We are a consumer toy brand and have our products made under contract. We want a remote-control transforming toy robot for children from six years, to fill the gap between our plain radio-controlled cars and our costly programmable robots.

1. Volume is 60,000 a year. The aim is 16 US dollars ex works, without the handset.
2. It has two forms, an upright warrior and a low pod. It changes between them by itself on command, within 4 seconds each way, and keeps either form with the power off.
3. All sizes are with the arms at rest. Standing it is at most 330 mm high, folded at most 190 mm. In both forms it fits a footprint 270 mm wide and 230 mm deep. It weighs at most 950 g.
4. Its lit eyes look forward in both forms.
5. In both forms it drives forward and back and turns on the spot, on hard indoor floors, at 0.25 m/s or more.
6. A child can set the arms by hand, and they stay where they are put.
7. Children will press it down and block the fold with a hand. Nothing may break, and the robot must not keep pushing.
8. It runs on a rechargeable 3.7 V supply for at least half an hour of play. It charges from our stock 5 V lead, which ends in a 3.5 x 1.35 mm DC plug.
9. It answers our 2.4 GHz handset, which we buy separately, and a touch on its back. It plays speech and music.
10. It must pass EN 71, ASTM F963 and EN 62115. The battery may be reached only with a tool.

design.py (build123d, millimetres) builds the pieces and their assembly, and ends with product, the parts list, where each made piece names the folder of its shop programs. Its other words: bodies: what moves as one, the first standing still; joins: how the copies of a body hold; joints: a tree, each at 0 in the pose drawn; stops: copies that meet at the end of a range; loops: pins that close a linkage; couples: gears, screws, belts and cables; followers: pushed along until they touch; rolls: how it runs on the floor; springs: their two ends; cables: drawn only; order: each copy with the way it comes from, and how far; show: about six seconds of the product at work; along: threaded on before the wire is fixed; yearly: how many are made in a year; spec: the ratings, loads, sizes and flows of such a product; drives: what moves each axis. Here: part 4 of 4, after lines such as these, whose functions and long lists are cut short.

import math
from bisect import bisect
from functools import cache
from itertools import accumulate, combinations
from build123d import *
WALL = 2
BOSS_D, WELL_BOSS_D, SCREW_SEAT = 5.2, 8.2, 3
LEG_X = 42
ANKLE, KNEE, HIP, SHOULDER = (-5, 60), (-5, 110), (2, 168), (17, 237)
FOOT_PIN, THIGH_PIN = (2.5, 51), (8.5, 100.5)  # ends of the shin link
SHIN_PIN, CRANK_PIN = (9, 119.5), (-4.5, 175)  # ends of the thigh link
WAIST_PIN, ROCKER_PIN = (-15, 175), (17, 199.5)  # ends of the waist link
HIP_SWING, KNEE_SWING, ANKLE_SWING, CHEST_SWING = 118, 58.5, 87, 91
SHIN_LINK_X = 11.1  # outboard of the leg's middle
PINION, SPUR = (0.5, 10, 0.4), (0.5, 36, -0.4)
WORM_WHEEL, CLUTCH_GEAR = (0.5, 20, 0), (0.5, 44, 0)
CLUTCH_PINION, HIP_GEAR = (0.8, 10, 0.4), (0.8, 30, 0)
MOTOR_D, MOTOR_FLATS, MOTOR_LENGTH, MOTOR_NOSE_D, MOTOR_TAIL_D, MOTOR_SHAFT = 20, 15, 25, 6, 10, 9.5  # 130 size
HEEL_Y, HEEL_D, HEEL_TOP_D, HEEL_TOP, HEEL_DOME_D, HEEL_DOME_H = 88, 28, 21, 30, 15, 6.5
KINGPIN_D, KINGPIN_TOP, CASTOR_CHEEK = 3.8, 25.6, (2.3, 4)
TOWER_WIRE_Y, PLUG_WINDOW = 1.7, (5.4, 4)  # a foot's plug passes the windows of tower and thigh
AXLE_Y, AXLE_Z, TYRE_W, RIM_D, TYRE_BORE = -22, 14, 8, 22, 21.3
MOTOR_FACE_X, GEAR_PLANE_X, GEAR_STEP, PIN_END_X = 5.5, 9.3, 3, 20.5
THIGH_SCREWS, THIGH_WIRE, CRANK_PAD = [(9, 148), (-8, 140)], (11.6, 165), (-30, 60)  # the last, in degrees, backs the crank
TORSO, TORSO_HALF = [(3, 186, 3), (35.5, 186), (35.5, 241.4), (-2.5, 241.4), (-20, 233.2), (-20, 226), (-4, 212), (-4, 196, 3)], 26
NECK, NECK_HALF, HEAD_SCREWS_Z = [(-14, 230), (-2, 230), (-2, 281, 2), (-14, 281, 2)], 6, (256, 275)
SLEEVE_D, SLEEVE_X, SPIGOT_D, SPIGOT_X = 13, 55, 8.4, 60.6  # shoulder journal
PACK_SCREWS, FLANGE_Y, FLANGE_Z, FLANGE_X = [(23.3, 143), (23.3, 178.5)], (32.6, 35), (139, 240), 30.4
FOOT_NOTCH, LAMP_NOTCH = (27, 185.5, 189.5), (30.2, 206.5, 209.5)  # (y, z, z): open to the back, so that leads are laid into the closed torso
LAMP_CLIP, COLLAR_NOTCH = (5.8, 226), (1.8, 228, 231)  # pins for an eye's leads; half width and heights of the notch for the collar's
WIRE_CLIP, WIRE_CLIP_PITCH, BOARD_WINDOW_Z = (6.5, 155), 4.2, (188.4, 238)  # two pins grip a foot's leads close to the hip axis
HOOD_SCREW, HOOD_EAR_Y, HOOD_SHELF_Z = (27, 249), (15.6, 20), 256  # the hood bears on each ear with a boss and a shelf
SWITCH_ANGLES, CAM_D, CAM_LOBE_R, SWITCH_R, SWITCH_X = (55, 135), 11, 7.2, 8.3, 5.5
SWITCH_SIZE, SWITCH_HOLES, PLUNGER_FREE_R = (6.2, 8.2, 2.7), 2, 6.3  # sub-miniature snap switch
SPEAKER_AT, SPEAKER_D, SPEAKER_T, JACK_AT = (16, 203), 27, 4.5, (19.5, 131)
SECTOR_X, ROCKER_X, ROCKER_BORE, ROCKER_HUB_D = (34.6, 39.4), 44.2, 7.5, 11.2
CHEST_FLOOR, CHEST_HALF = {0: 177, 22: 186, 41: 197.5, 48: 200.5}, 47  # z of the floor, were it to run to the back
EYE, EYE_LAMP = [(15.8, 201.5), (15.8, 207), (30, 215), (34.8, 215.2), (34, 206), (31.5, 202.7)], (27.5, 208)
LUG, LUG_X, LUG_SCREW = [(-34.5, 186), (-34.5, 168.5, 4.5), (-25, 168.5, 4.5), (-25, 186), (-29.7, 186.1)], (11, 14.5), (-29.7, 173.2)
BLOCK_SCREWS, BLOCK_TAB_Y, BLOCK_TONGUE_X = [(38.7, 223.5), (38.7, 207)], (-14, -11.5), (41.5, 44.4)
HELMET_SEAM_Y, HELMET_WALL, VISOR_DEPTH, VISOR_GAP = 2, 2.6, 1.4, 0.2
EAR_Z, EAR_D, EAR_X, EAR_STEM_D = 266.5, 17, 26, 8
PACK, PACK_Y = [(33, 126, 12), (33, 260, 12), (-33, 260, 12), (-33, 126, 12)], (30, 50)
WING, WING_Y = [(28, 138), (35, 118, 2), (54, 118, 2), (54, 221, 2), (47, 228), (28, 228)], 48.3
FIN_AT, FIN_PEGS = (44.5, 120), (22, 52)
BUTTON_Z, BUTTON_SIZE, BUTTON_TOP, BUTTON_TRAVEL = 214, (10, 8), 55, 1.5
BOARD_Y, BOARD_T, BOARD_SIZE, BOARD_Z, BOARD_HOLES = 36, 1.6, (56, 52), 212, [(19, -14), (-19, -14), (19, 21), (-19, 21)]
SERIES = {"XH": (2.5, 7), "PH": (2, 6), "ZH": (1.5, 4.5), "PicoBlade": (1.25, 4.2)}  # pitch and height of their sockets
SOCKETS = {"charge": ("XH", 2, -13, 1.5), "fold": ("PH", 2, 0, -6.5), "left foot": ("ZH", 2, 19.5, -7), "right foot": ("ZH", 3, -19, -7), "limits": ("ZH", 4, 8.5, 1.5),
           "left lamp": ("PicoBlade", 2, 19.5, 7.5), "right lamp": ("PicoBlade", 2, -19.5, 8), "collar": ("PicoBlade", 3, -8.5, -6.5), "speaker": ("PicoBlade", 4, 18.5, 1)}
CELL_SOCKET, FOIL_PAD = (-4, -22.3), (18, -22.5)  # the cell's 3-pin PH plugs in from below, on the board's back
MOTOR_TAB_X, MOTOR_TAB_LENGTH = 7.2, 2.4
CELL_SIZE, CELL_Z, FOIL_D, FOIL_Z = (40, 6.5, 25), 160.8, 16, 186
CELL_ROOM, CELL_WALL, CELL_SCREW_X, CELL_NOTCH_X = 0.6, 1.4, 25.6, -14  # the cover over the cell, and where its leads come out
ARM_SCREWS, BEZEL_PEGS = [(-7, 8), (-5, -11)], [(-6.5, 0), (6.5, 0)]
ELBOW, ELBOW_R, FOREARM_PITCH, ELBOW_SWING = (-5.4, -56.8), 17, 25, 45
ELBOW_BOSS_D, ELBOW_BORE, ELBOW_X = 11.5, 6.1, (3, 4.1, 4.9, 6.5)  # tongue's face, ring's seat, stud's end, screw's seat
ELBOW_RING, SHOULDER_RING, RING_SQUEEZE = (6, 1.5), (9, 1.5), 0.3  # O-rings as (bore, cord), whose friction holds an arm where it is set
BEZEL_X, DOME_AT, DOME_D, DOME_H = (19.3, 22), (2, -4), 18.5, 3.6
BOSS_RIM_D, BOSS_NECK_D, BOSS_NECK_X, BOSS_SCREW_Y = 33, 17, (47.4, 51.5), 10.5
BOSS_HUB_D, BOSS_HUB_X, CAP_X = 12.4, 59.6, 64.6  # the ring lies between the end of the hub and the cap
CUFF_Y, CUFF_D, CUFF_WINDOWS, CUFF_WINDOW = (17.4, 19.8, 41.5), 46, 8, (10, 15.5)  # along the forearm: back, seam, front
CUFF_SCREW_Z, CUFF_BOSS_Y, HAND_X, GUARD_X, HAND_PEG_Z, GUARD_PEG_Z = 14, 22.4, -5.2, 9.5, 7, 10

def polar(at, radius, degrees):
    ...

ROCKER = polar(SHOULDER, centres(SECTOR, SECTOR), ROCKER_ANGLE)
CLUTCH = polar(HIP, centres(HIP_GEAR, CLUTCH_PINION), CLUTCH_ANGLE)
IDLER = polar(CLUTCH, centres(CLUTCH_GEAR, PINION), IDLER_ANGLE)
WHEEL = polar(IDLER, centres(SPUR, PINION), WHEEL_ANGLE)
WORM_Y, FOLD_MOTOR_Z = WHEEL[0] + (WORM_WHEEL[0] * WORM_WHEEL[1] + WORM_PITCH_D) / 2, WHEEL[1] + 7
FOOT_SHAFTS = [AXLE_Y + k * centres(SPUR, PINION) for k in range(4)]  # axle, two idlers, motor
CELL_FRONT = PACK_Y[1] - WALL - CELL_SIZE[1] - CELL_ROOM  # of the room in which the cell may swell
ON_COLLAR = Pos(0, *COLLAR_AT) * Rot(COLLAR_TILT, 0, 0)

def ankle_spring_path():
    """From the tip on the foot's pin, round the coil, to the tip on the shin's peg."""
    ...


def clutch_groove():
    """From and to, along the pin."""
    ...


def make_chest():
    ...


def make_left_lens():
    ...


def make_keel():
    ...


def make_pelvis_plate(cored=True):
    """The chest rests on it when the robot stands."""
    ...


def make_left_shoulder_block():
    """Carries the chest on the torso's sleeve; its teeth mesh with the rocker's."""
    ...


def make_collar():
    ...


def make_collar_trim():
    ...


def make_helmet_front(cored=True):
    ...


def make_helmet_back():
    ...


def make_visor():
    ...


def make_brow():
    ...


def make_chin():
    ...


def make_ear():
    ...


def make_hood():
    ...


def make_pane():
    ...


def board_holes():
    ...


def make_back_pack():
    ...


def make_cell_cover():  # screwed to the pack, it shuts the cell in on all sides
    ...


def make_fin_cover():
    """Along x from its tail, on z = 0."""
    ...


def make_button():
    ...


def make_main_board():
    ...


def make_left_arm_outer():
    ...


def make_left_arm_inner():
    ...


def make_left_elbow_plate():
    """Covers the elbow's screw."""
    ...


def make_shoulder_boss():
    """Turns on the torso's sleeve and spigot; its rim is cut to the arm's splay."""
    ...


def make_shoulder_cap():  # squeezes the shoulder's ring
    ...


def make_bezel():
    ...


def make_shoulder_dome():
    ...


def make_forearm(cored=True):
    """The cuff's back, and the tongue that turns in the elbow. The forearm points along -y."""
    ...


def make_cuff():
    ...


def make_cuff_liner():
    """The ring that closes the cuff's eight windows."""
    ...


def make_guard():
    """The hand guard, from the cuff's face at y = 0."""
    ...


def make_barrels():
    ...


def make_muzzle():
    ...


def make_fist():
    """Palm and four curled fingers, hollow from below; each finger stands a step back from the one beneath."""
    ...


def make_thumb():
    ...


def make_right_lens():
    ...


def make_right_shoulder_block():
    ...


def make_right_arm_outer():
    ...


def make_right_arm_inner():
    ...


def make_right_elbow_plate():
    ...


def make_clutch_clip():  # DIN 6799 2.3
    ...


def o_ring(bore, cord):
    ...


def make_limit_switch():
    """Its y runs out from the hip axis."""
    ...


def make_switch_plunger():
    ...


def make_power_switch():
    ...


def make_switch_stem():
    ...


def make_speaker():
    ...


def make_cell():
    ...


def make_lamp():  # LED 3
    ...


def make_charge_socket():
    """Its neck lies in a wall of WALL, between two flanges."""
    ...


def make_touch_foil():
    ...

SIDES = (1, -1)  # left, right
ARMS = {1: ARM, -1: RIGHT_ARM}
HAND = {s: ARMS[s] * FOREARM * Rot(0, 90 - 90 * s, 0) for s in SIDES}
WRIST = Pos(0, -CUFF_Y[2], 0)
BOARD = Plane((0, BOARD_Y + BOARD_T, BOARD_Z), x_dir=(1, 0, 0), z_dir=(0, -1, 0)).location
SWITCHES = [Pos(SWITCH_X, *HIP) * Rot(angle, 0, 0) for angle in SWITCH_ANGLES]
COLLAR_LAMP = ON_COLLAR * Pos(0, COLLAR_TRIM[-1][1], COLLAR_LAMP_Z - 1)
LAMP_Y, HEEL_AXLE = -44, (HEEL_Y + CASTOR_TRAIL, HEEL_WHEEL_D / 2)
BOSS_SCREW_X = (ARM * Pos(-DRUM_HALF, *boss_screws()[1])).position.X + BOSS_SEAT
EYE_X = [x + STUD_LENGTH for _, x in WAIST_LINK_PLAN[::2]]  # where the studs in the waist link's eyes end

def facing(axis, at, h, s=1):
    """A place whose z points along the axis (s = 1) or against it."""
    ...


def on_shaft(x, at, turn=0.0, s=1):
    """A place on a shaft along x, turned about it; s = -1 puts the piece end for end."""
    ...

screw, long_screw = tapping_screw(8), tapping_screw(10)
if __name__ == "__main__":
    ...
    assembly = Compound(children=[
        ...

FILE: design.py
        Plane((clutch_groove()[0], *CLUTCH), x_dir=(0, 0, 1), z_dir=(1, 0, 0)).location * make_clutch_clip(),  # Clutch clip-1
        *[place * make_limit_switch() for place in SWITCHES],  # Limit switch
        *[place * Pos(0, lift, 0) * make_switch_plunger() for place, lift in zip(SWITCHES, (CAM_LOBE_R - PLUNGER_FREE_R, 0))],  # Switch plunger
        facing("x", SPEAKER_AT, TORSO_HALF - WALL - 0.8) * make_speaker(),  # Speaker-1
        Pos(0, *JACK_AT) * make_charge_socket(),  # Charge socket-1
        ON_COLLAR * make_collar(),  # Collar-1
        ON_COLLAR * make_collar_trim(),  # Collar trim-1
        COLLAR_LAMP * make_lamp(),  # Collar lamp-1
        make_helmet_front(),  # Helmet front-1
        make_helmet_back(),  # Helmet back-1
        make_visor(),  # Visor-1
        make_brow(),  # Brow-1
        make_chin(),  # Chin-1
        *[facing("x", (HELMET_SEAM_Y, EAR_Z), s * EAR_X, s) * make_ear() for s in SIDES],  # Ear
        *[facing("y", (0, z), NECK[1][0] + WALL) * screw for z in HEAD_SCREWS_Z],  # Helmet screw
        make_hood(),  # Hood-1
        make_pane(),  # Pane-1
        *[facing("y", (s * HOOD_SCREW[0], HOOD_SCREW[1]), HOOD_EAR_Y[0], -1) * long_screw for s in SIDES],  # Hood screw
        make_back_pack(),  # Back pack-1
        *[facing("y", (s * x, z), FLANGE_Y[0], -1) * screw for x, z in PACK_SCREWS for s in SIDES],  # Pack screw
        *[Plane((s * FIN_AT[0], WING_Y, FIN_AT[1]), x_dir=(0, 0, 1), z_dir=(0, 1, 0)).location * make_fin_cover() for s in SIDES],  # Fin cover
        BOARD * make_main_board(),  # Main board-1
        *[facing("y", at, BOARD_Y, -1) * screw for at in board_holes()],  # Board screw
        Plane((0, BOARD_Y + BOARD_T, BUTTON_Z), x_dir=(1, 0, 0), z_dir=(0, 1, 0)).location * make_power_switch(),  # Power switch-1
        facing("y", (0, BUTTON_Z), BOARD_Y + BOARD_T) * make_switch_stem(),  # Switch stem-1
        Pos(0, 0, BUTTON_Z) * make_button(),  # Button-1
        Pos(0, PACK_Y[1] - WALL - CELL_SIZE[1] / 2, CELL_Z) * make_cell(),  # Cell-1
        make_cell_cover(),  # Cell cover-1
        *[facing("y", (s * CELL_SCREW_X, CELL_Z), CELL_FRONT - CELL_WALL, -1) * screw for s in SIDES],  # Cell screw
        facing("y", (0, FOIL_Z), PACK_Y[1] - WALL, -1) * make_touch_foil(),  # Touch foil-1
        make_chest(),  # Chest-1
        make_keel(),  # Keel-1
        make_left_lens(),  # Left lens-1
        make_right_lens(),  # Right lens-1
        *[Plane((s * EYE_LAMP[0], LAMP_Y, EYE_LAMP[1]), x_dir=(1, 0, 0), z_dir=(0, -1, 0)).location * make_lamp() for s in SIDES],  # Lamp
        make_pelvis_plate(),  # Pelvis plate-1
        *[facing("x", LUG_SCREW, s * (LUG_X[0] + 1.8), s) * long_screw for s in SIDES],  # Lug screw
        make_left_shoulder_block(),  # Left shoulder block-1
        make_right_shoulder_block(),  # Right shoulder block-1
        *[facing("y", (s * x, z), BLOCK_TAB_Y[1]) * screw for s in SIDES for x, z in BLOCK_SCREWS],  # Block screw
        *[on_shaft(0, SHOULDER, 0, s) * Rot(90 - 90 * s, 0, 0) * make_shoulder_boss() for s in SIDES],  # Shoulder boss
        *[facing("x", SHOULDER, s * (BOSS_HUB_X + (SHOULDER_RING[1] - RING_SQUEEZE) / 2)) * o_ring(*SHOULDER_RING) for s in SIDES],  # Shoulder ring
        *[on_shaft(0, SHOULDER, 0, s) * make_shoulder_cap() for s in SIDES],  # Shoulder cap
        *[facing("x", SHOULDER, s * CAP_X, s) * screw for s in SIDES],  # Shoulder screw
        *[facing("x", (SHOULDER[0] + k * BOSS_SCREW_Y, SHOULDER[1]), s * BOSS_SCREW_X, s) * long_screw for s in SIDES for k in SIDES],  # Boss screw
        ARMS[1] * make_left_arm_outer(),  # Left arm outer-1
        ARMS[1] * make_left_arm_inner(),  # Left arm inner-1
        ARMS[-1] * make_right_arm_outer(),  # Right arm outer-1
        ARMS[-1] * make_right_arm_inner(),  # Right arm inner-1
        ARMS[1] * make_left_elbow_plate(),  # Left elbow plate-1
        ARMS[-1] * make_right_elbow_plate(),  # Right elbow plate-1
        *[ARMS[s] * facing("x", at, s * x, s) * screw for s in SIDES for at, x in [*((at, SCREW_SEAT) for at in ARM_SCREWS), (ELBOW, ELBOW_X[3])]],  # Arm screw
        *[ARMS[s] * facing("x", ELBOW, s * (ELBOW_X[0] + ELBOW_X[1]) / 2) * o_ring(*ELBOW_RING) for s in SIDES],  # Elbow ring
        *[ARMS[s] * Pos(0, DOME_AT[0], 0) * Rot(0, 0, 90 - 90 * s) * make_bezel() for s in SIDES],  # Bezel
        *[ARMS[s] * facing("x", DOME_AT, s * BEZEL_X[1], s) * make_shoulder_dome() for s in SIDES],  # Shoulder dome
        *[HAND[s] * make_forearm() for s in SIDES],  # Forearm
        *[HAND[s] * make_cuff() for s in SIDES],  # Cuff
        *[HAND[s] * make_cuff_liner() for s in SIDES],  # Cuff liner
        *[HAND[s] * facing("y", (0, k * CUFF_SCREW_Z), -CUFF_Y[1]) * screw for s in SIDES for k in SIDES],  # Cuff screw
        *[HAND[s] * WRIST * make_guard() for s in SIDES],  # Guard
        *[HAND[s] * WRIST * make_barrels() for s in SIDES],  # Barrels
        HAND[1] * WRIST * Pos(HAND_X, 0, 0) * make_fist(),  # Fist-1
        HAND[1] * WRIST * Pos(HAND_X, 0, 0) * make_thumb(),  # Thumb-1
        HAND[-1] * WRIST * Pos(HAND_X, 0, 0) * make_muzzle(),  # Muzzle-1
    ])


# ---------------------------------------------------------------- the product
WHITE, PALE, BLUE, BLACK, SILVER = "#f1f2f5 plastic", "#d5d7dc plastic", "#0b4da2 plastic", "#17181a plastic", "#b4b7bc paint"
IVORY = "#eeeadf plastic"
ACETAL, MOTOR, SWITCH = "acetal (POM)", "130 brushed DC motor 3.7 V 1.5 W, knurled shaft", "sub-miniature limit switch 30 V 50 mA"
NAMES = {1: "Left", -1: "Right"}
NUMBER = {1: 1, -1: 2}


def moulded(finish, *names, material="ABS", folder=None):
    return {name: {"folder": folder or name.lower().replace(" ", "_"), "material": material, "finish": finish} for name in names}


def handed(*names):
    return [f"{hand} {name}" for name in names for hand in NAMES.values()]


def bought(what, *names, **more):
    return {name: {"bought": what, **more} for name in names}


def of(s, *names):
    """That side's copies: a lower-case name has a left and a right piece, (name, n) has n copies a side."""
    out = []
    for name in names:
        name, n = name if isinstance(name, tuple) else (name, 1)
        out += [f"{NAMES[s]} {name}-1"] if name[0].islower() else [f"{name}-{(NUMBER[s] - 1) * n + k + 1}" for k in range(n)]
    return out


def sided(s, name):
    return f"{NAMES[s].lower()} {name}"


def each(build):
    return [item for s in SIDES for item in build(s)]


PIECES = {
    **moulded(WHITE, "Foot", "Ankle hub", "Knee guard", "Collar", "Helmet front", "Helmet back", "Back pack", "Cell cover", "Chest", "Pelvis plate", "Shoulder boss",
              *handed("sole", "gear cover", "shin outer", "shin inner", "thigh outer",
                      "thigh inner", "torso half", "arm outer", "arm inner", "elbow plate")),
    "Hood": {**moulded(WHITE, "Hood")["Hood"], "inside": "#101012 paint"},
    **moulded(BLUE, "Toe insert", "Heel dome", "Brow", "Chin", "Fin cover", "Shoulder dome", "Cuff liner"),
    **moulded(SILVER, "Keel", "Bezel", "Forearm", "Cuff", "Guard", "Fist", "Muzzle"),
    **moulded(SILVER, "Barrels", material="PC"),
    **moulded(BLACK, "Ear", "Thumb", "Button"),
    **moulded(WHITE, *handed("shoulder block"), material=ACETAL),
    **moulded(BLACK, "Foot tie", *handed("waist link"), material=ACETAL),
    **moulded(BLACK, "Shin link", "Thigh link", material="PA6-GF30"),
    **moulded(BLACK, *handed("rocker"), material="PA6"),
    **moulded(IVORY, "Drive wheel", "Heel wheel", "Castor fork", "Idler gear", "Worm wheel", "Clutch gear",
              "Hip gear", "Hip crank", "Switch cam", "Shoulder cap", material=ACETAL),
    **moulded(IVORY, "Motor pinion", "Axle gear", "Fold idler", "Clutch pinion", material="PA6"),
    **moulded("black rubber", "Tyre", material="TPE"),
    **moulded("#12305e plastic", "Visor", material="PC"),
    **moulded("#0c1018 plastic", "Pane", material="PC"),
    **moulded("#2b2c30 plastic", *handed("lens"), material="PC"),
    **moulded("#0f86d0 plastic", "Collar trim", material="PC"),
    **moulded(SILVER, "Outer arch", folder="ankle_arch"),
    **moulded(WHITE, "Inner arch", folder="ankle_arch"),
    **moulded(BLUE, "Left outer disc", folder="left_ankle_disc"),
    **moulded(PALE, "Right inner disc", folder="left_ankle_disc"),
    **moulded(BLUE, "Right outer disc", folder="right_ankle_disc"),
    **moulded(PALE, "Left inner disc", folder="right_ankle_disc"),
    **moulded(BLUE, "Outer knee cap", folder="knee_cap"),
    **moulded(PALE, "Inner knee cap", folder="knee_cap"),
    "Hip shaft": {"folder": "hip_shaft", "material": "free-cutting steel 11SMnPb30", "finish": "zinc steel"},
    "Worm": {"folder": "worm", "material": "brass C360", "finish": "brass"},
    "Clutch pin": {"folder": "clutch_pin", "material": "cold-heading steel C10C", "finish": "zinc steel"},
    "Clutch spring": {"folder": "clutch_spring", "material": "spring steel", "finish": "steel"},
    **{name: {"folder": name.lower().replace(" ", "_"), "material": "spring steel", "finish": "steel"} for name in handed("ankle spring")},
    "Main board": {"folder": "main_board", "material": "FR4", "finish": "green plastic"},
    **bought("TAPPING 2.6x8", *(f"{use} screw" for use in ("Sole", "Cover", "Tie", "Shin", "Thigh", "Rocker", "Torso", "Helmet",
                                                           "Pack", "Board", "Cell", "Block", "Shoulder", "Arm", "Cuff"))),
    **bought("TAPPING 2.6x10", "Hood screw", "Boss screw", "Lug screw"),
    **bought("TAPPING 2.6x6", "Link screw"),
    **bought("ISO7045 M2.5x8", "Shaft screw"),  # bought with a thread-locking patch, which isn't drawn
    **bought("knurled pin 4 x 26", "Foot pin", material="steel", finish="steel"),
    **bought("plain gear shaft 2 x 14", "Idler pin", material="steel", finish="steel"),
    **bought("knurled gear shaft 2 x 28", "Axle", material="steel", finish="steel"),
    **bought("knurled gear shaft 2 x 8", "Heel axle", material="steel", finish="steel"),
    **bought("knurled gear shaft 2 x 22", "Fold pin", material="steel", finish="steel"),
    **bought("DIN6799 2.3", "Clutch clip"),
    **bought("ISO7089 M2.5", "Link washer"),
    **bought("wide washer ISO 7093 M3", "Rocker washer", material="steel", finish="zinc steel", grams=0.35),
    **bought("ORING 6x1.5", "Elbow ring"),
    **bought("ORING 9x1.5", "Shoulder ring"),
    **bought("LED 3", "Lamp", "Collar lamp", finish="#3aa0ff plastic"),
    **bought(MOTOR, "Foot motor", "Fold motor", material="steel", finish="zinc steel", grams=16),
    **bought(MOTOR, "Foot rotor", "Fold rotor", material="steel", finish="steel", grams=0.8),
    **bought("ceramic disc capacitor 100 nF 50 V, tinned copper wires", "Motor capacitor", material="copper", finish="#c9822b plastic", grams=0.15),
    **bought(SWITCH, "Limit switch", material="PBT", finish=BLACK, grams=0.2),
    **bought(SWITCH, "Switch plunger", material="PBT", finish=IVORY),
    **bought("latching push switch 7 x 7, six pins, 30 V 0.1 A", "Power switch", "Switch stem", material="PBT", finish=PALE, grams=0.3),
    **bought("speaker 27 mm 8 ohm 0.5 W", "Speaker", material="steel", finish="blackened steel", grams=5),
    **bought("lithium polymer cell 652540, 3.7 V 600 mAh, with protection board and thermistor", "Cell", material="aluminium", finish="aluminium", grams=14),
    **bought("DC charging socket 3.5 x 1.35, 5 V 1 A", "Charge socket", material="PBT", finish=BLACK, grams=0.6),
    **bought("self-adhesive copper foil disc 16 mm", "Touch foil", material="copper", finish="copper", grams=0.2),
}


def moving_bodies(s):
    idlers = of(s, ("Idler gear", 2))
    return {sided(s, name): copies for name, copies in {
        "wheel": of(s, "Tyre", "Drive wheel", "Axle", "Axle gear"),
        "first idler": idlers[:1],
        "second idler": idlers[1:],
        "rotor": of(s, "Foot rotor", "Motor pinion"),
        "castor": of(s, "Castor fork", "Heel axle"),
        "heel wheel": of(s, "Heel wheel"),
        "shin": of(s, "shin outer", "shin inner", ("Shin screw", 2), "Outer knee cap", "Inner knee cap"),
        "shin link": of(s, "Shin link"),
        "thigh link": of(s, "Thigh link"),
        "waist link": of(s, "waist link"),
        "rocker": [*of(s, "rocker"), of(s, ("Link washer", 2))[1], of(s, ("Link screw", 2))[1]],
        "arm": of(s, "arm outer", "arm inner", "elbow plate", "Shoulder boss", ("Boss screw", 2), ("Arm screw", 3), "Elbow ring", "Bezel", "Shoulder dome"),
        "forearm": of(s, "Forearm", "Cuff", "Cuff liner", ("Cuff screw", 2), "Guard", "Barrels") + (["Fist-1", "Thumb-1"] if s > 0 else ["Muzzle-1"]),
    }.items()}


def ones(*names):
    return [f"{name}-1" for name in names]


BODIES = {
    "feet": ones("Foot", "Foot tie"),
    "thighs": [*ones("Hip shaft", "Hip gear", "Switch cam"),
               *each(lambda s: [*of(s, "thigh outer", "thigh inner", ("Thigh screw", 2), "Knee guard", "Shaft screw"),
                                of(s, ("Link washer", 2))[0], of(s, ("Link screw", 2))[0]])],
    "torso": [*each(lambda s: of(s, "torso half", "Hip crank", ("Torso screw", 2), "Rocker washer", "Rocker screw",
                                 "Fold pin", "Limit switch", "Lug screw", "Ear", "Helmet screw", "Hood screw", ("Pack screw", 2),
                                 "Fin cover", "Cell screw", ("Board screw", 2), "Shoulder ring", "Shoulder cap", "Shoulder screw")),
              *ones("Fold motor", "Speaker", "Charge socket", "Pelvis plate", "Collar", "Collar trim", "Collar lamp", "Helmet front", "Helmet back",
                    "Visor", "Brow", "Chin", "Hood", "Pane", "Back pack", "Main board", "Power switch", "Cell", "Cell cover", "Touch foil"), "Motor capacitor-3"],
    "chest": [*ones("Chest", "Keel"), *each(lambda s: of(s, "lens", "Lamp", "shoulder block", ("Block screw", 2)))],
    "clutch": ones("Clutch pin", "Clutch pinion", "Clutch gear", "Clutch spring", "Clutch clip"),  # under overload the gear lifts and slips on its dogs
    "fold idler": ones("Fold idler"),
    "worm wheel": ones("Worm wheel"),
    "fold rotor": ones("Fold rotor", "Worm"),
    "risen plunger": ["Switch plunger-1"],
    "folded plunger": ["Switch plunger-2"],
    "button": ones("Button", "Switch stem"),
    **moving_bodies(1),
    **moving_bodies(-1),
}

def side_joins(s):
    pairs = lambda how, *links: [[*of(s, a), *of(s, b), how] for a, b in links]
    hubs, foot = of(s, ("Ankle hub", 2)), of(s, "Foot")[0]
    return [
        *pairs("glue", ("Toe insert", "Foot"), ("Heel dome", "Foot"), ("Outer knee cap", "shin outer"),
               ("Inner knee cap", "shin inner"), ("Knee guard", "thigh outer"),
               ("elbow plate", "arm outer"), ("Bezel", "arm outer"), ("Shoulder dome", "Bezel"),
               ("Guard", "Cuff"), ("Barrels", "Guard"), ("Lamp", "lens"), ("Cuff liner", "Cuff")),
        *pairs("press", ("Foot pin", "Foot"), ("Motor pinion", "Foot rotor"), ("Axle gear", "Axle"),
               ("Drive wheel", "Axle"), ("Tyre", "Drive wheel"), ("Heel axle", "Castor fork")),
        *([part, hub, "glue"] for hub, trims in zip(hubs, (("Outer arch", "outer disc"), ("Inner arch", "inner disc"))) for part in [foot, *of(s, *trims)]),
        *([*of(s, name), f"{base}-1", "glue"]
          for name, base in (("lens", "Chest"), ("Ear", "Helmet front"), ("Fin cover", "Back pack"), ("Limit switch", "Left torso half"))),
    ]


# "glue" is solvent cement, but for these: hot-melt holds lamps, speaker, limit switches and the trims over screws, which pry off;
# the cell lies on foam tape, the foil on its own adhesive. Pinions, worm, wheels and foot pins are pressed to the stop of a jig. The tyres are stretched on, not pressed
JOINS = [
    *each(side_joins),
    *([*ones(a, b), "glue"] for a, b in (("Keel", "Chest"), ("Collar trim", "Collar"), ("Collar lamp", "Collar"), ("Visor", "Helmet front"), ("Brow", "Helmet front"),
                                         ("Chin", "Helmet front"), ("Pane", "Hood"), ("Speaker", "Left torso half"),
                                        ("Cell", "Back pack"), ("Touch foil", "Back pack"), ("Thumb", "Fist"), ("Fist", "Cuff"))),
    ["Muzzle-1", "Cuff-2", "glue"],
    ["Worm-1", "Fold rotor-1", "press"],
    *([*of(s, "Fold pin"), "Right torso half-1", "press"] for s in SIDES),
    ["Power switch-1", "Main board-1", "solder"],
    *([f"Motor capacitor-{k}", motor, "solder"] for k, motor in enumerate(("Foot motor-1", "Foot motor-2", "Fold motor-1"), 1)),
]


def hinge(name, on, at, x=0, way=1, **more):
    return {"name": name, "type": "hinge", "on": on, "moves": name, "at": [x, *at], "axis": [way, 0, 0], **more}


def side_joints(s):
    x, it = s * LEG_X, lambda name: sided(s, name)
    elbow = ARMS[s] * Plane.YZ.offset(0).location * Pos(*ELBOW)
    return [
        *(hinge(it(name), "feet", (y, AXLE_Z), x + s * 12 * (name != "wheel"))
          for name, y in zip(("wheel", "second idler", "first idler", "rotor"), FOOT_SHAFTS)),
        {"name": it("castor"), "type": "hinge", "on": "feet", "moves": it("castor"), "at": [x, HEEL_Y, KINGPIN_TOP - 5], "axis": [0, 0, 1]},
        hinge(it("heel wheel"), it("castor"), HEEL_AXLE, x),
        hinge(it("shin link"), "feet", FOOT_PIN, x + s * SHIN_LINK_X),
        hinge(it("thigh link"), it("shin"), SHIN_PIN, x),
        hinge(it("waist link"), "thighs", WAIST_PIN, s * (EYE_X[0] - 1)),
        hinge(it("rocker"), "torso", ROCKER, s * (ROCKER_X - 5)),
        hinge(it("shoulder"), "torso", SHOULDER, s * SLEEVE_X, moves=it("arm"), holds_by=of(s, "Shoulder ring", "Shoulder boss")),
        {"name": it("elbow"), "type": "hinge", "on": it("arm"), "moves": it("forearm"), "at": elbow.position,
         "axis": Plane(elbow).z_dir, "range": [0, ELBOW_SWING], "holds_by": of(s, "Elbow ring", "Forearm")},
    ]


PLUNGER_LIFT = CAM_LOBE_R - PLUNGER_FREE_R
JOINTS = [
    *(hinge(sided(s, "ankle"), "feet", ANKLE, s * LEG_X, -1, moves=sided(s, "shin"), range=[0, ANKLE_SWING]) for s in SIDES),
    hinge("knee", "left shin", KNEE, LEG_X, moves="thighs", range=[0, KNEE_SWING]),
    hinge("hip", "thighs", HIP, TORSO_HALF, moves="torso", range=[0, HIP_SWING]),
    hinge("chest", "torso", SHOULDER, CHEST_HALF - 6, -1, range=[0, CHEST_SWING]),
    *each(side_joints),
    hinge("clutch", "torso", CLUTCH),
    hinge("fold idler", "torso", IDLER),
    hinge("worm wheel", "torso", WHEEL),
    {"name": "fold rotor", "type": "hinge", "on": "torso", "moves": "fold rotor", "at": [0, WORM_Y, FOLD_MOTOR_Z], "axis": [0, 0, 1]},
    *({"name": name, "type": "slide", "on": "torso", "moves": name, "at": [SWITCH_X + SWITCH_SIZE[2] / 2, *polar(HIP, SWITCH_R + 1, angle)],
       "axis": [0, *polar((0, 0), 1, angle)], "range": [-lift, 1 - lift]}
      for name, angle, lift in zip(("risen plunger", "folded plunger"), SWITCH_ANGLES, (PLUNGER_LIFT, 0))),
    {"name": "button", "type": "slide", "on": "torso", "moves": "button", "at": [0, BOARD_Y + 6, BUTTON_Z], "axis": [0, -1, 0], "range": [0, BUTTON_TRAVEL]},
]
LOOPS = [
    {"between": ["right shin", "thighs"], "at": [-LEG_X, *KNEE], "axis": [1, 0, 0]},
    *each(lambda s: [{"between": [sided(s, link), other], "at": [s * x, *at], "axis": [1, 0, 0]}
                     for link, other, x, at in (("shin link", "thighs", LEG_X + SHIN_LINK_X, THIGH_PIN), ("thigh link", "torso", LEG_X, CRANK_PIN),
                                                ("waist link", sided(s, "rocker"), EYE_X[1] - 1, ROCKER_PIN))]),
]


def geared(follows, drive, ratio, *between):
    return {"follows": follows, "drive": drive, "ratio": ratio, "between": list(between)}


def foot_train(s):
    train = list(zip(("wheel", "second idler", "first idler", "rotor"), [*of(s, "Axle gear"), *of(s, ("Idler gear", 2))[::-1], *of(s, "Motor pinion")]))
    return [geared(sided(s, follows), sided(s, drive), -STAGE, pinion, gear) for (drive, gear), (follows, pinion) in zip(train, train[1:])]


def ankle_spring(s):
    foot_leg, _, shin_leg, _ = ankle_spring_path()
    tip = lambda p: [s * (LEG_X + p.X), p.Y, p.Z]
    return {"copy": of(s, "ankle spring")[0], "from": ["feet", tip(foot_leg @ 0)], "to": [sided(s, "shin"), tip(shin_leg @ 1)]}


STAGE = SPUR[1] / PINION[1]
COUPLES = [
    geared("chest", "left rocker", 1, "Left shoulder block-1", "Left rocker-1"),
    geared("right rocker", "chest", 1, "Right rocker-1", "Right shoulder block-1"),
    geared("clutch", "hip", HIP_GEAR[1] / CLUTCH_PINION[1], "Clutch pinion-1", "Hip gear-1"),
    geared("fold idler", "clutch", -CLUTCH_GEAR[1] / PINION[1], "Fold idler-1", "Clutch gear-1"),
    geared("worm wheel", "fold idler", -STAGE, "Worm wheel-1", "Fold idler-1"),
    geared("fold rotor", "worm wheel", -WORM_WHEEL[1], "Worm-1", "Worm wheel-1"),
    *each(foot_train),
]


# ---------------------------------------------------------------- order of assembly
UP, DOWN, FRONT, BACK = (0, 0, 1), (0, 0, -1), (0, -1, 0), (0, 1, 0)


def side(s):
    return s, 0, 0


def steps(*moves):
    """Each move is the copies that go in, the way they come from and, if it isn't 70, how far."""
    return [{"put": copies, "from": way, "travel": far[0] if far else 70} for copies, way, *far in moves]


def group(name, first, *moves):
    return {"group": name, "steps": [{"put": first}, *steps(*moves)]}


def way_of(place, x, y, z):
    return (place * Pos(x, y, z)).position - place.position


def leg_groups(s):
    out, inward, name = side(s), side(-s), lambda part: sided(s, part)
    it, built = lambda *names: of(s, *names), lambda part: ["@" + name(part)]
    hubs, idlers, pins = it(("Ankle hub", 2)), it(("Idler gear", 2)), it(("Idler pin", 2))
    foot = group(name("leg"), it("Foot"), (built("castor"), DOWN), (built("sole"), DOWN), (it(("Sole screw", 4)), DOWN), (it("Heel dome"), UP), (it("Foot pin"), out),
                 (built("inner shin"), inward), (it("thigh inner"), out), (it("Hip crank"), out), (it("Thigh link"), out), (it("waist link"), out),
                 (it(("Link washer", 2))[:1], out), (it(("Link screw", 2))[:1], out), (it("thigh outer"), out), (it(("Thigh screw", 2)), inward),
                 (it("Shin link"), out), (it("shin outer"), out), (it(("Shin screw", 2)), out), (it("Knee guard"), FRONT),
                 (it("Outer knee cap"), out), (it("Inner knee cap"), inward), (built("outer ankle"), out), (built("inner ankle"), inward))
    foot["steps"].insert(1, {"put": it("Toe insert"), "path": [[0, 2.4, 0], [0, 0, -40]]})
    return [
        group(name("axle"), it("Drive wheel"), (it("Tyre"), out), (it("Axle"), out), (it("Axle gear"), out)),
        group(name("first idler"), idlers[:1], (pins[:1], inward)),
        group(name("second idler"), idlers[1:], (pins[1:], inward)),
        group(name("motor"), it("Foot motor", "Foot rotor"), (it("Motor pinion"), out), (it("Motor capacitor"), inward)),
        group(name("castor"), it("Castor fork"), (it("Heel wheel"), DOWN), (it("Heel axle"), out)),
        group(name("inner shin"), it("shin inner"), (it("ankle spring"), out)),
        group(name("train"), built("motor"), *((built(part), FRONT) for part in ("first idler", "second idler", "axle"))),
        group(name("sole"), it("sole"), (built("train"), UP), (it("gear cover"), UP), (it(("Cover screw", 2)), UP)),
        group(name("outer ankle"), hubs[:1], (it("Outer arch"), out), (it("outer disc"), out)),
        group(name("inner ankle"), hubs[1:], (it("Inner arch"), inward), (it("inner disc"), inward)),
        foot,
    ]


def arm_steps(s):
    it, out, ahead = lambda *names: of(s, *names), way_of(ARMS[s], s, 0, 0), way_of(HAND[s], 0, -1, 0)
    hand = ["@fist"] if s > 0 else ["Muzzle-1"]
    return [
        group(sided(s, "forearm"), it("Cuff"), (it("Cuff liner"), -ahead), (it("Forearm"), -ahead),
              (it(("Cuff screw", 2)), -ahead), (it("Guard"), ahead), (it("Barrels"), out), (hand, ahead)),
        *steps(*((it(name), side(s)) for name in ("Shoulder boss", "Shoulder ring", "Shoulder cap", "Shoulder screw", "arm inner", ("Boss screw", 2))),
               (["@" + sided(s, "forearm")], out),
               *((it(name), out) for name in ("Elbow ring", "arm outer", ("Arm screw", 3), "elbow plate", "Bezel", "Shoulder dome"))),
    ]


def all_of(name, count=2):
    return [f"{name}-{k + 1}" for k in range(count)]


def from_both_sides(*names):
    return [(of(s, name), side(s)) for name in names for s in SIDES]


LEFT, RIGHT = side(1), side(-1)
ORDER = [
    group("hip shaft", ones("Hip shaft"), (ones("Hip gear"), RIGHT)),
    group("clutch", ones("Clutch pin"), *((ones(name), RIGHT) for name in ("Clutch spring", "Clutch gear", "Clutch pinion")), (ones("Clutch clip"), DOWN)),
    group("fold motor", ones("Fold motor", "Fold rotor"), (ones("Worm"), DOWN), (["Motor capacitor-3"], UP)),
    group("left torso half", ones("Left torso half"), (ones("Speaker"), RIGHT), *((of(s, "Limit switch", "Switch plunger"), RIGHT) for s in SIDES)),
    group("collar", ones("Collar"), (ones("Collar trim"), way_of(ON_COLLAR, 0, 0, 1))),
    group("face", ones("Helmet front"), *((ones(name), FRONT) for name in ("Visor", "Brow", "Chin"))),
    group("hood", ones("Hood"), (ones("Pane"), BACK)),
    *(group(sided(s, "eye"), of(s, "lens"), (of(s, "Lamp"), BACK)) for s in SIDES),
    group("chest", ones("Chest"), (ones("Keel"), FRONT), (["@left eye"], FRONT), (["@right eye"], FRONT)),
    group("board", ones("Main board"), (ones("Power switch", "Switch stem"), BACK), (ones("Button"), BACK)),
    group("pack", ones("Back pack"), (all_of("Fin cover"), BACK), (ones("Touch foil", "Cell"), FRONT), (ones("Cell cover"), FRONT),
          (all_of("Cell screw"), FRONT), (["@board"], FRONT), (all_of("Board screw", 4), FRONT)),
    group("fist", ones("Fist"), (ones("Thumb"), way_of(HAND[1], -1, -1, 0))),
    *each(leg_groups),
    group("right torso half", ones("Right torso half"), (all_of("Fold pin"), LEFT)),
    {"put": ["@right torso half"]},
    *steps((ones("Charge socket"), LEFT), (["@hip shaft"], LEFT, 90), (["@clutch"], LEFT, 90), (ones("Worm wheel"), LEFT), (ones("Fold idler"), LEFT), (["@fold motor"], LEFT, 90),
           (ones("Switch cam"), LEFT, 90),
           (["@left torso half"], LEFT), (all_of("Torso screw", 4), LEFT),
           (["@collar"], UP), (ones("Collar lamp"), way_of(ON_COLLAR, 0, 0, -1), 15), (ones("Helmet back"), UP), (["@face"], FRONT), (all_of("Helmet screw"), BACK), *from_both_sides("Ear"),
           (["@hood"], BACK), (all_of("Hood screw"), FRONT), *from_both_sides("shoulder block"), (["@chest"], FRONT), (all_of("Block screw", 4), BACK),
           (ones("Pelvis plate"), FRONT), *from_both_sides("Lug screw"),
           *from_both_sides("rocker", "Rocker washer", "Rocker screw"), (["@left leg"], LEFT, 90), (["@right leg"], RIGHT, 90), *from_both_sides("Shaft screw"),
           *((of(s, (name, 2))[1:], side(s)) for name in ("Link washer", "Link screw") for s in SIDES),
           (ones("Foot tie"), DOWN), (all_of("Tie screw", 4), DOWN), (["@pack"], BACK), (all_of("Pack screw", 4), FRONT, 120)),
    *each(arm_steps),
]


# ---------------------------------------------------------------- leads
LEAD_D, LEAD_COLOURS, SIGNAL = 1, ("#c0281e plastic", BLACK), "#e0c020 plastic"
SLACK_Y, SLACK_R = (8, 22), 4  # a service loop runs between these depths in the torso: the pack stands 45 mm off while it is plugged in


def lead(finish, *way):
    """A wire through points (body, x, y, z)."""
    points = [Vector(p[1:]) for p in way]
    onward = [(b - a).normalized() for a, b in zip(points, points[1:])]
    through = [[p[0], at, (u + v).normalized()] for p, at, u, v in zip(way, points, [onward[0], *onward], [*onward, onward[-1]])]
    return {"d": LEAD_D, "finish": finish, "through": through}


def pin_x(socket, pin):
    """Where a socket's pin lies across the board; the first is 0."""
    series, count, x, _ = SOCKETS[socket]
    return x + (pin - (count - 1) / 2) * SERIES[series][0]


def slack(x, z, way, runs=2):
    """A service loop in the plane x: its runs go forward and back in turn, each a turn above (way = 1) or below the last."""
    points = []
    for k in range(runs):
        start, end = SLACK_Y[::-1] if k % 2 == 0 else SLACK_Y
        turn = [(x, end + math.copysign(SLACK_R, end - start), z + way * SLACK_R * (2 * k + 1))] * (k < runs - 1)
        points += [(x, start, z + way * 2 * SLACK_R * k), *[(x, end, z + way * 2 * SLACK_R * k)] * (k < runs - 1 or runs == 2), *turn]
    return [("torso", *p) for p in points]


def plugged(socket, way, ends, pins=(0, -1)):
    """Two leads from a socket on the board, side by side along the way, each to its own end."""
    series, count, _, z = SOCKETS[socket]
    return [lead(finish, *(("torso", pin_x(socket, pin % count), BOARD_Y - SERIES[series][1] - out, BOARD_Z + z) for out in (-1, 1)),
                 *((body, a + 0.9 * (k - 0.5), b + 0.9 * (k - 0.5), c) for body, a, b, c in way), *end)
            for k, (finish, pin, end) in enumerate(zip(LEAD_COLOURS, pins, ends))]


def on_side(s, way):
    return [(body, s * x, y, z) for body, x, y, z in way]


def foot_leads(s):
    """They cross each joint close to its axis, and are as long standing as folded."""
    shin, tail, (clip_y, clip_z) = sided(s, "shin"), MOTOR_FACE_X - MOTOR_LENGTH - MOTOR_TAB_LENGTH, WIRE_CLIP
    in_leg = [("torso", -21.4, 28.6, 193), ("torso", -20, FOOT_NOTCH[0] + 1.8, 184), ("torso", -20.6, 24, 168),
              ("torso", -20.6, clip_y + 8, clip_z + 1), ("torso", -20.6, clip_y, clip_z), ("torso", -18.6, clip_y - 3, clip_z),
              ("thighs", -16.9, THIGH_WIRE[0], THIGH_WIRE[1] - 0.8), ("thighs", -13, *THIGH_WIRE), ("thighs", -8, 3, 154), ("thighs", -5, 0.3, 140),
              ("thighs", -4.5, -3, 125), ("thighs", -3.5, 1.6, 112), ("thighs", -0.8, -1.3, 103.5),
              ("thighs", 0, -2.2, 98), (shin, -7, 8, 91.5), (shin, -7, 0, 84), (shin, -5, -9, 78),
              ("feet", 0, TOWER_WIRE_Y - 0.4, 67.5), ("feet", 0, TOWER_WIRE_Y, 61), ("feet", 0, -2.5, 52), ("feet", 0, -2.5, 36), ("feet", -10, 4, 29)]
    ends = [[("feet", s * (LEG_X + x), FOOT_SHAFTS[3] + k * MOTOR_TAB_X, z) for x, z in ((tail + 1, 26), (tail - 1.6, 19), (tail - 0.4, AXLE_Z))]
            for k in (-s, s)]
    return plugged(sided(s, "foot"), on_side(s, [*slack(17, 205, -1), *((body, LEG_X + x, y, z) for body, x, y, z in in_leg)]), ends)


def lamp_leads(s):
    """They leave by the notch at the back, run under the rocker's post to their clip, and cross to the chest beside the shoulder axis."""
    (y, z), notch = LAMP_CLIP, (LAMP_NOTCH[0] + 1.2, sum(LAMP_NOTCH[1:]) / 2)
    way = [*slack(17, 219.5, -1), ("torso", 19.5, 28.5, 209.3), ("torso", 24.5, *notch), ("torso", 27.6, 27.5, notch[1]), ("torso", 27.2, 16, notch[1]),
           ("torso", 27.2, y + 1, 215), ("torso", 27.2, y, z), ("torso", 29.4, y, 232.5), ("chest", 33, 9.5, 228), ("chest", 34, 6, 222),
           ("chest", 36, 0, 218), ("chest", 37, -10, 215.3), ("chest", 35, -24, 214)]
    ends = [[("chest", s * EYE_LAMP[0] + k * 1.27, LAMP_Y + y, EYE_LAMP[1]) for y in (8, 4)] for k in (-1, 1)]
    return plugged(sided(s, "lamp"), on_side(s, way), ends)


def collar_leads():
    way = [(-6, 13, 224), (-4, 7, 232), (-2, -2, 233), (0, -12, 229.8), (0, -19, sum(COLLAR_NOTCH[1:]) / 2), (0, -24, 226), (0, -25.5, 214), (0, -30, 209.5)]
    ends = [[("torso", *(COLLAR_LAMP * Pos(k * 1.27, 0, z)).position) for z in (-7.5, -4)] for k in (-1, 1)]
    return plugged("collar", [*slack(-7, 205.5, 1, 3), *(("torso", *p) for p in way)], ends)


def switch_leads(pins, x, place, way):
    ends = [[("torso", *(place * Pos(x, SWITCH_R + SWITCH_SIZE[0] - 0.8, k * 3.2)).position) for x in (-3, 0)] for k in (-1, 1)]
    return plugged("limits", [*slack(x, 213.5, -1, 3), *(("torso", *p) for p in way)], ends, pins)


def cell_lead(finish, pin):
    x, y, z = CELL_SOCKET[0] - pin * SERIES["PH"][0], BOARD_Y + BOARD_T + 2.4, BOARD_Z + CELL_SOCKET[1]
    notch = CELL_NOTCH_X + 1.1 * (1 - pin), PACK_Y[1] - WALL - 0.8
    return lead(finish, ("torso", x, y, z - 2), ("torso", x, y, z - 5.5), ("torso", x - 4, y + 4, CELL_TOP + 6.5),
                ("torso", *notch, CELL_TOP + 2.5), ("torso", *notch, CELL_TOP - 0.5))


def foil_lead():
    x, y, z = FOIL_PAD[0], BOARD_Y + BOARD_T, BOARD_Z + FOIL_PAD[1]
    return lead(SIGNAL, ("torso", x, y, z), ("torso", x, y + 3, z - 1), ("torso", 9, 45, FOIL_Z), ("torso", 5, PACK_Y[1] - WALL - 0.1, FOIL_Z))


MOTOR_TAIL_Z, CELL_TOP = FOLD_MOTOR_Z + MOTOR_LENGTH + MOTOR_TAB_LENGTH, CELL_Z + CELL_SIZE[2] / 2
CABLES = [
    *each(foot_leads),
    *each(lamp_leads),
    *collar_leads(),
    *plugged("fold", slack(0, 205.5, -1)[:-1], [[("torso", k * x, y, MOTOR_TAIL_Z + z) for x, y, z in ((3, 18, 9.5), (MOTOR_TAB_X + 0.4, WORM_Y - 0.5, 4), (MOTOR_TAB_X + 0.6, WORM_Y, 0))]
                                                for k in (-1, 1)]),
    *plugged("speaker", slack(13, 213, -1)[:-1], [[("torso", x, SPEAKER_AT[0] + y - back, SPEAKER_AT[1] + z) for x, back in ((14, 6), (17.5, 0.5), (TORSO_HALF - WALL - 3, 0))]
                                                  for y, z in ((4, 7), (7, 4))]),
    *plugged("charge", [*slack(-12.5, 213.5, -1, 3), *(("torso", *p) for p in ((-13, 14, 194), (-14.5, 13, 185), (-15.3, 13.5, 165), (-15.3, 12.4, 152),
                                                                              (-13.5, 16.5, 146.5), (-7, JACK_AT[0], 143)))],
             [[("torso", x, JACK_AT[0] + y, JACK_AT[1] + z) for x, z in ((-1.5, 10), (0, 6.5))] for y in (-1.3, 1.3)]),
    *switch_leads((2, 3), 9.5, SWITCHES[0], [(5, 14, 194), (0.5, 12.8, 187)]),
    *switch_leads((0, 1), 6, SWITCHES[1], [(1, 14, 194), (-2, 12.6, 187), (-2, 7, 181.5), (-1.5, -2, 178.5)]),
    *(cell_lead(finish, pin) for pin, finish in enumerate((*LEAD_COLOURS, SIGNAL))),  # plus, minus, thermistor
    foil_lead(),
]

product = {
    "name": "STRIKE remote-control transforming toy robot",
    "yearly": 60000,
    "pieces": PIECES,
    "bodies": BODIES,
    "joins": JOINS,
    "joints": JOINTS,
    "loops": LOOPS,
    "couples": COUPLES,
    "followers": [{"joint": name, "between": [plunger, "Switch cam-1"], "toward": -1}
                  for name, plunger in zip(("risen plunger", "folded plunger"), all_of("Switch plunger"))],
    "springs": [ankle_spring(s) for s in SIDES],
    "stops": [*each(lambda s: [{"joint": sided(s, "elbow"), "at": at, "between": of(s, "Forearm", "arm outer")} for at in (0, ELBOW_SWING)]),
              *({"joint": sided(s, "ankle"), "at": 0, "between": of(s, "shin outer", "Foot")} for s in SIDES),
              {"joint": "knee", "at": 0, "between": of(1, "thigh inner", "shin inner")},
              *({"joint": "hip", "at": at, "between": ones("Hip gear", "Right torso half")} for at in (0, HIP_SWING)),
              {"joint": "button", "at": 0, "between": ones("Button", "Back pack")},
              {"joint": "button", "at": BUTTON_TRAVEL, "between": ones("Switch stem", "Power switch")}],
    "rolls": {"along": FRONT, "wheels": each(lambda s: [[sided(s, "wheel"), *of(s, "Tyre")], [sided(s, "heel wheel"), *of(s, "Heel wheel")]])},
    # Hip: 950:1 from 1.8 mN m at 6,500 rpm, of which worm and gears pass a third. The worm holds the hip, stops and ankle springs the standing legs.
    # The clutch ratchets at 0.72 N m; the stalled motor gives 1. At a limit switch it slows, creeps on to the stop, and is cut when its current rises.
    # Wheels: 46.7:1 from 0.8 mN m at 9,000 rpm, ramped over 0.3 s; their peak is that of the stalled motor, at 1.1 A.
    "drives": [{"joint": "hip", "by": ones("Fold motor", "Fold rotor"), "rated": 0.55, "peak": 0.72, "speed": 41},
               *({"joint": sided(s, "wheel"), "by": of(s, "Foot motor", "Foot rotor"), "rated": 0.025, "peak": 0.1, "speed": 1160} for s in SIDES)],
    # Rails: VBAT, 3.7 V and 2 A from the cell through fuse F1 and Q4, whose gate the power switch works; +3V0, 100 mA from U2;
    # VUSB, 5 V and 0.15 A from socket "charge" to charger U3, which reads the cell's thermistor.
    # Fold motor: bridge Q5 to Q8, socket "fold"; controller U1 reads its shunt R14, and cuts it on a block or after 6 s.
    # Foot motors: bridges Q9 to Q16, sockets "left foot" and "right foot"; they rest while it folds.
    # Each motor has 100 nF on its tabs, and a resettable fuse of 0.5 A (F2 to F4) that trips when it stalls.
    # Speaker: Q1, socket "speaker". Eyes: Q2, sockets "left lamp" and "right lamp". Collar lamp: Q3, socket "collar".
    # Limit switches (socket "limits"), touch foil, radio U4 and sound memory U5: on U1.
    # Every lead comes with its keyed plug; the housings aren't drawn
    "cables": CABLES,
    "order": ORDER,
    "show": [{"light": True, "seconds": 0.3}, {"move": {"hip": HIP_SWING}, "seconds": 2.9},
             {"move": {"roll": 150}, "seconds": 0.7}, {"move": {"hip": 0}, "seconds": 2.9},
             {"move": {"left shoulder": -60, "right shoulder": -60, "left elbow": ELBOW_SWING, "right elbow": ELBOW_SWING}, "seconds": 0.6}],
    "spec": {"grams": 750, "size": [None, None, 299], "volts": 3.7, "run_hours": 0.5},
}
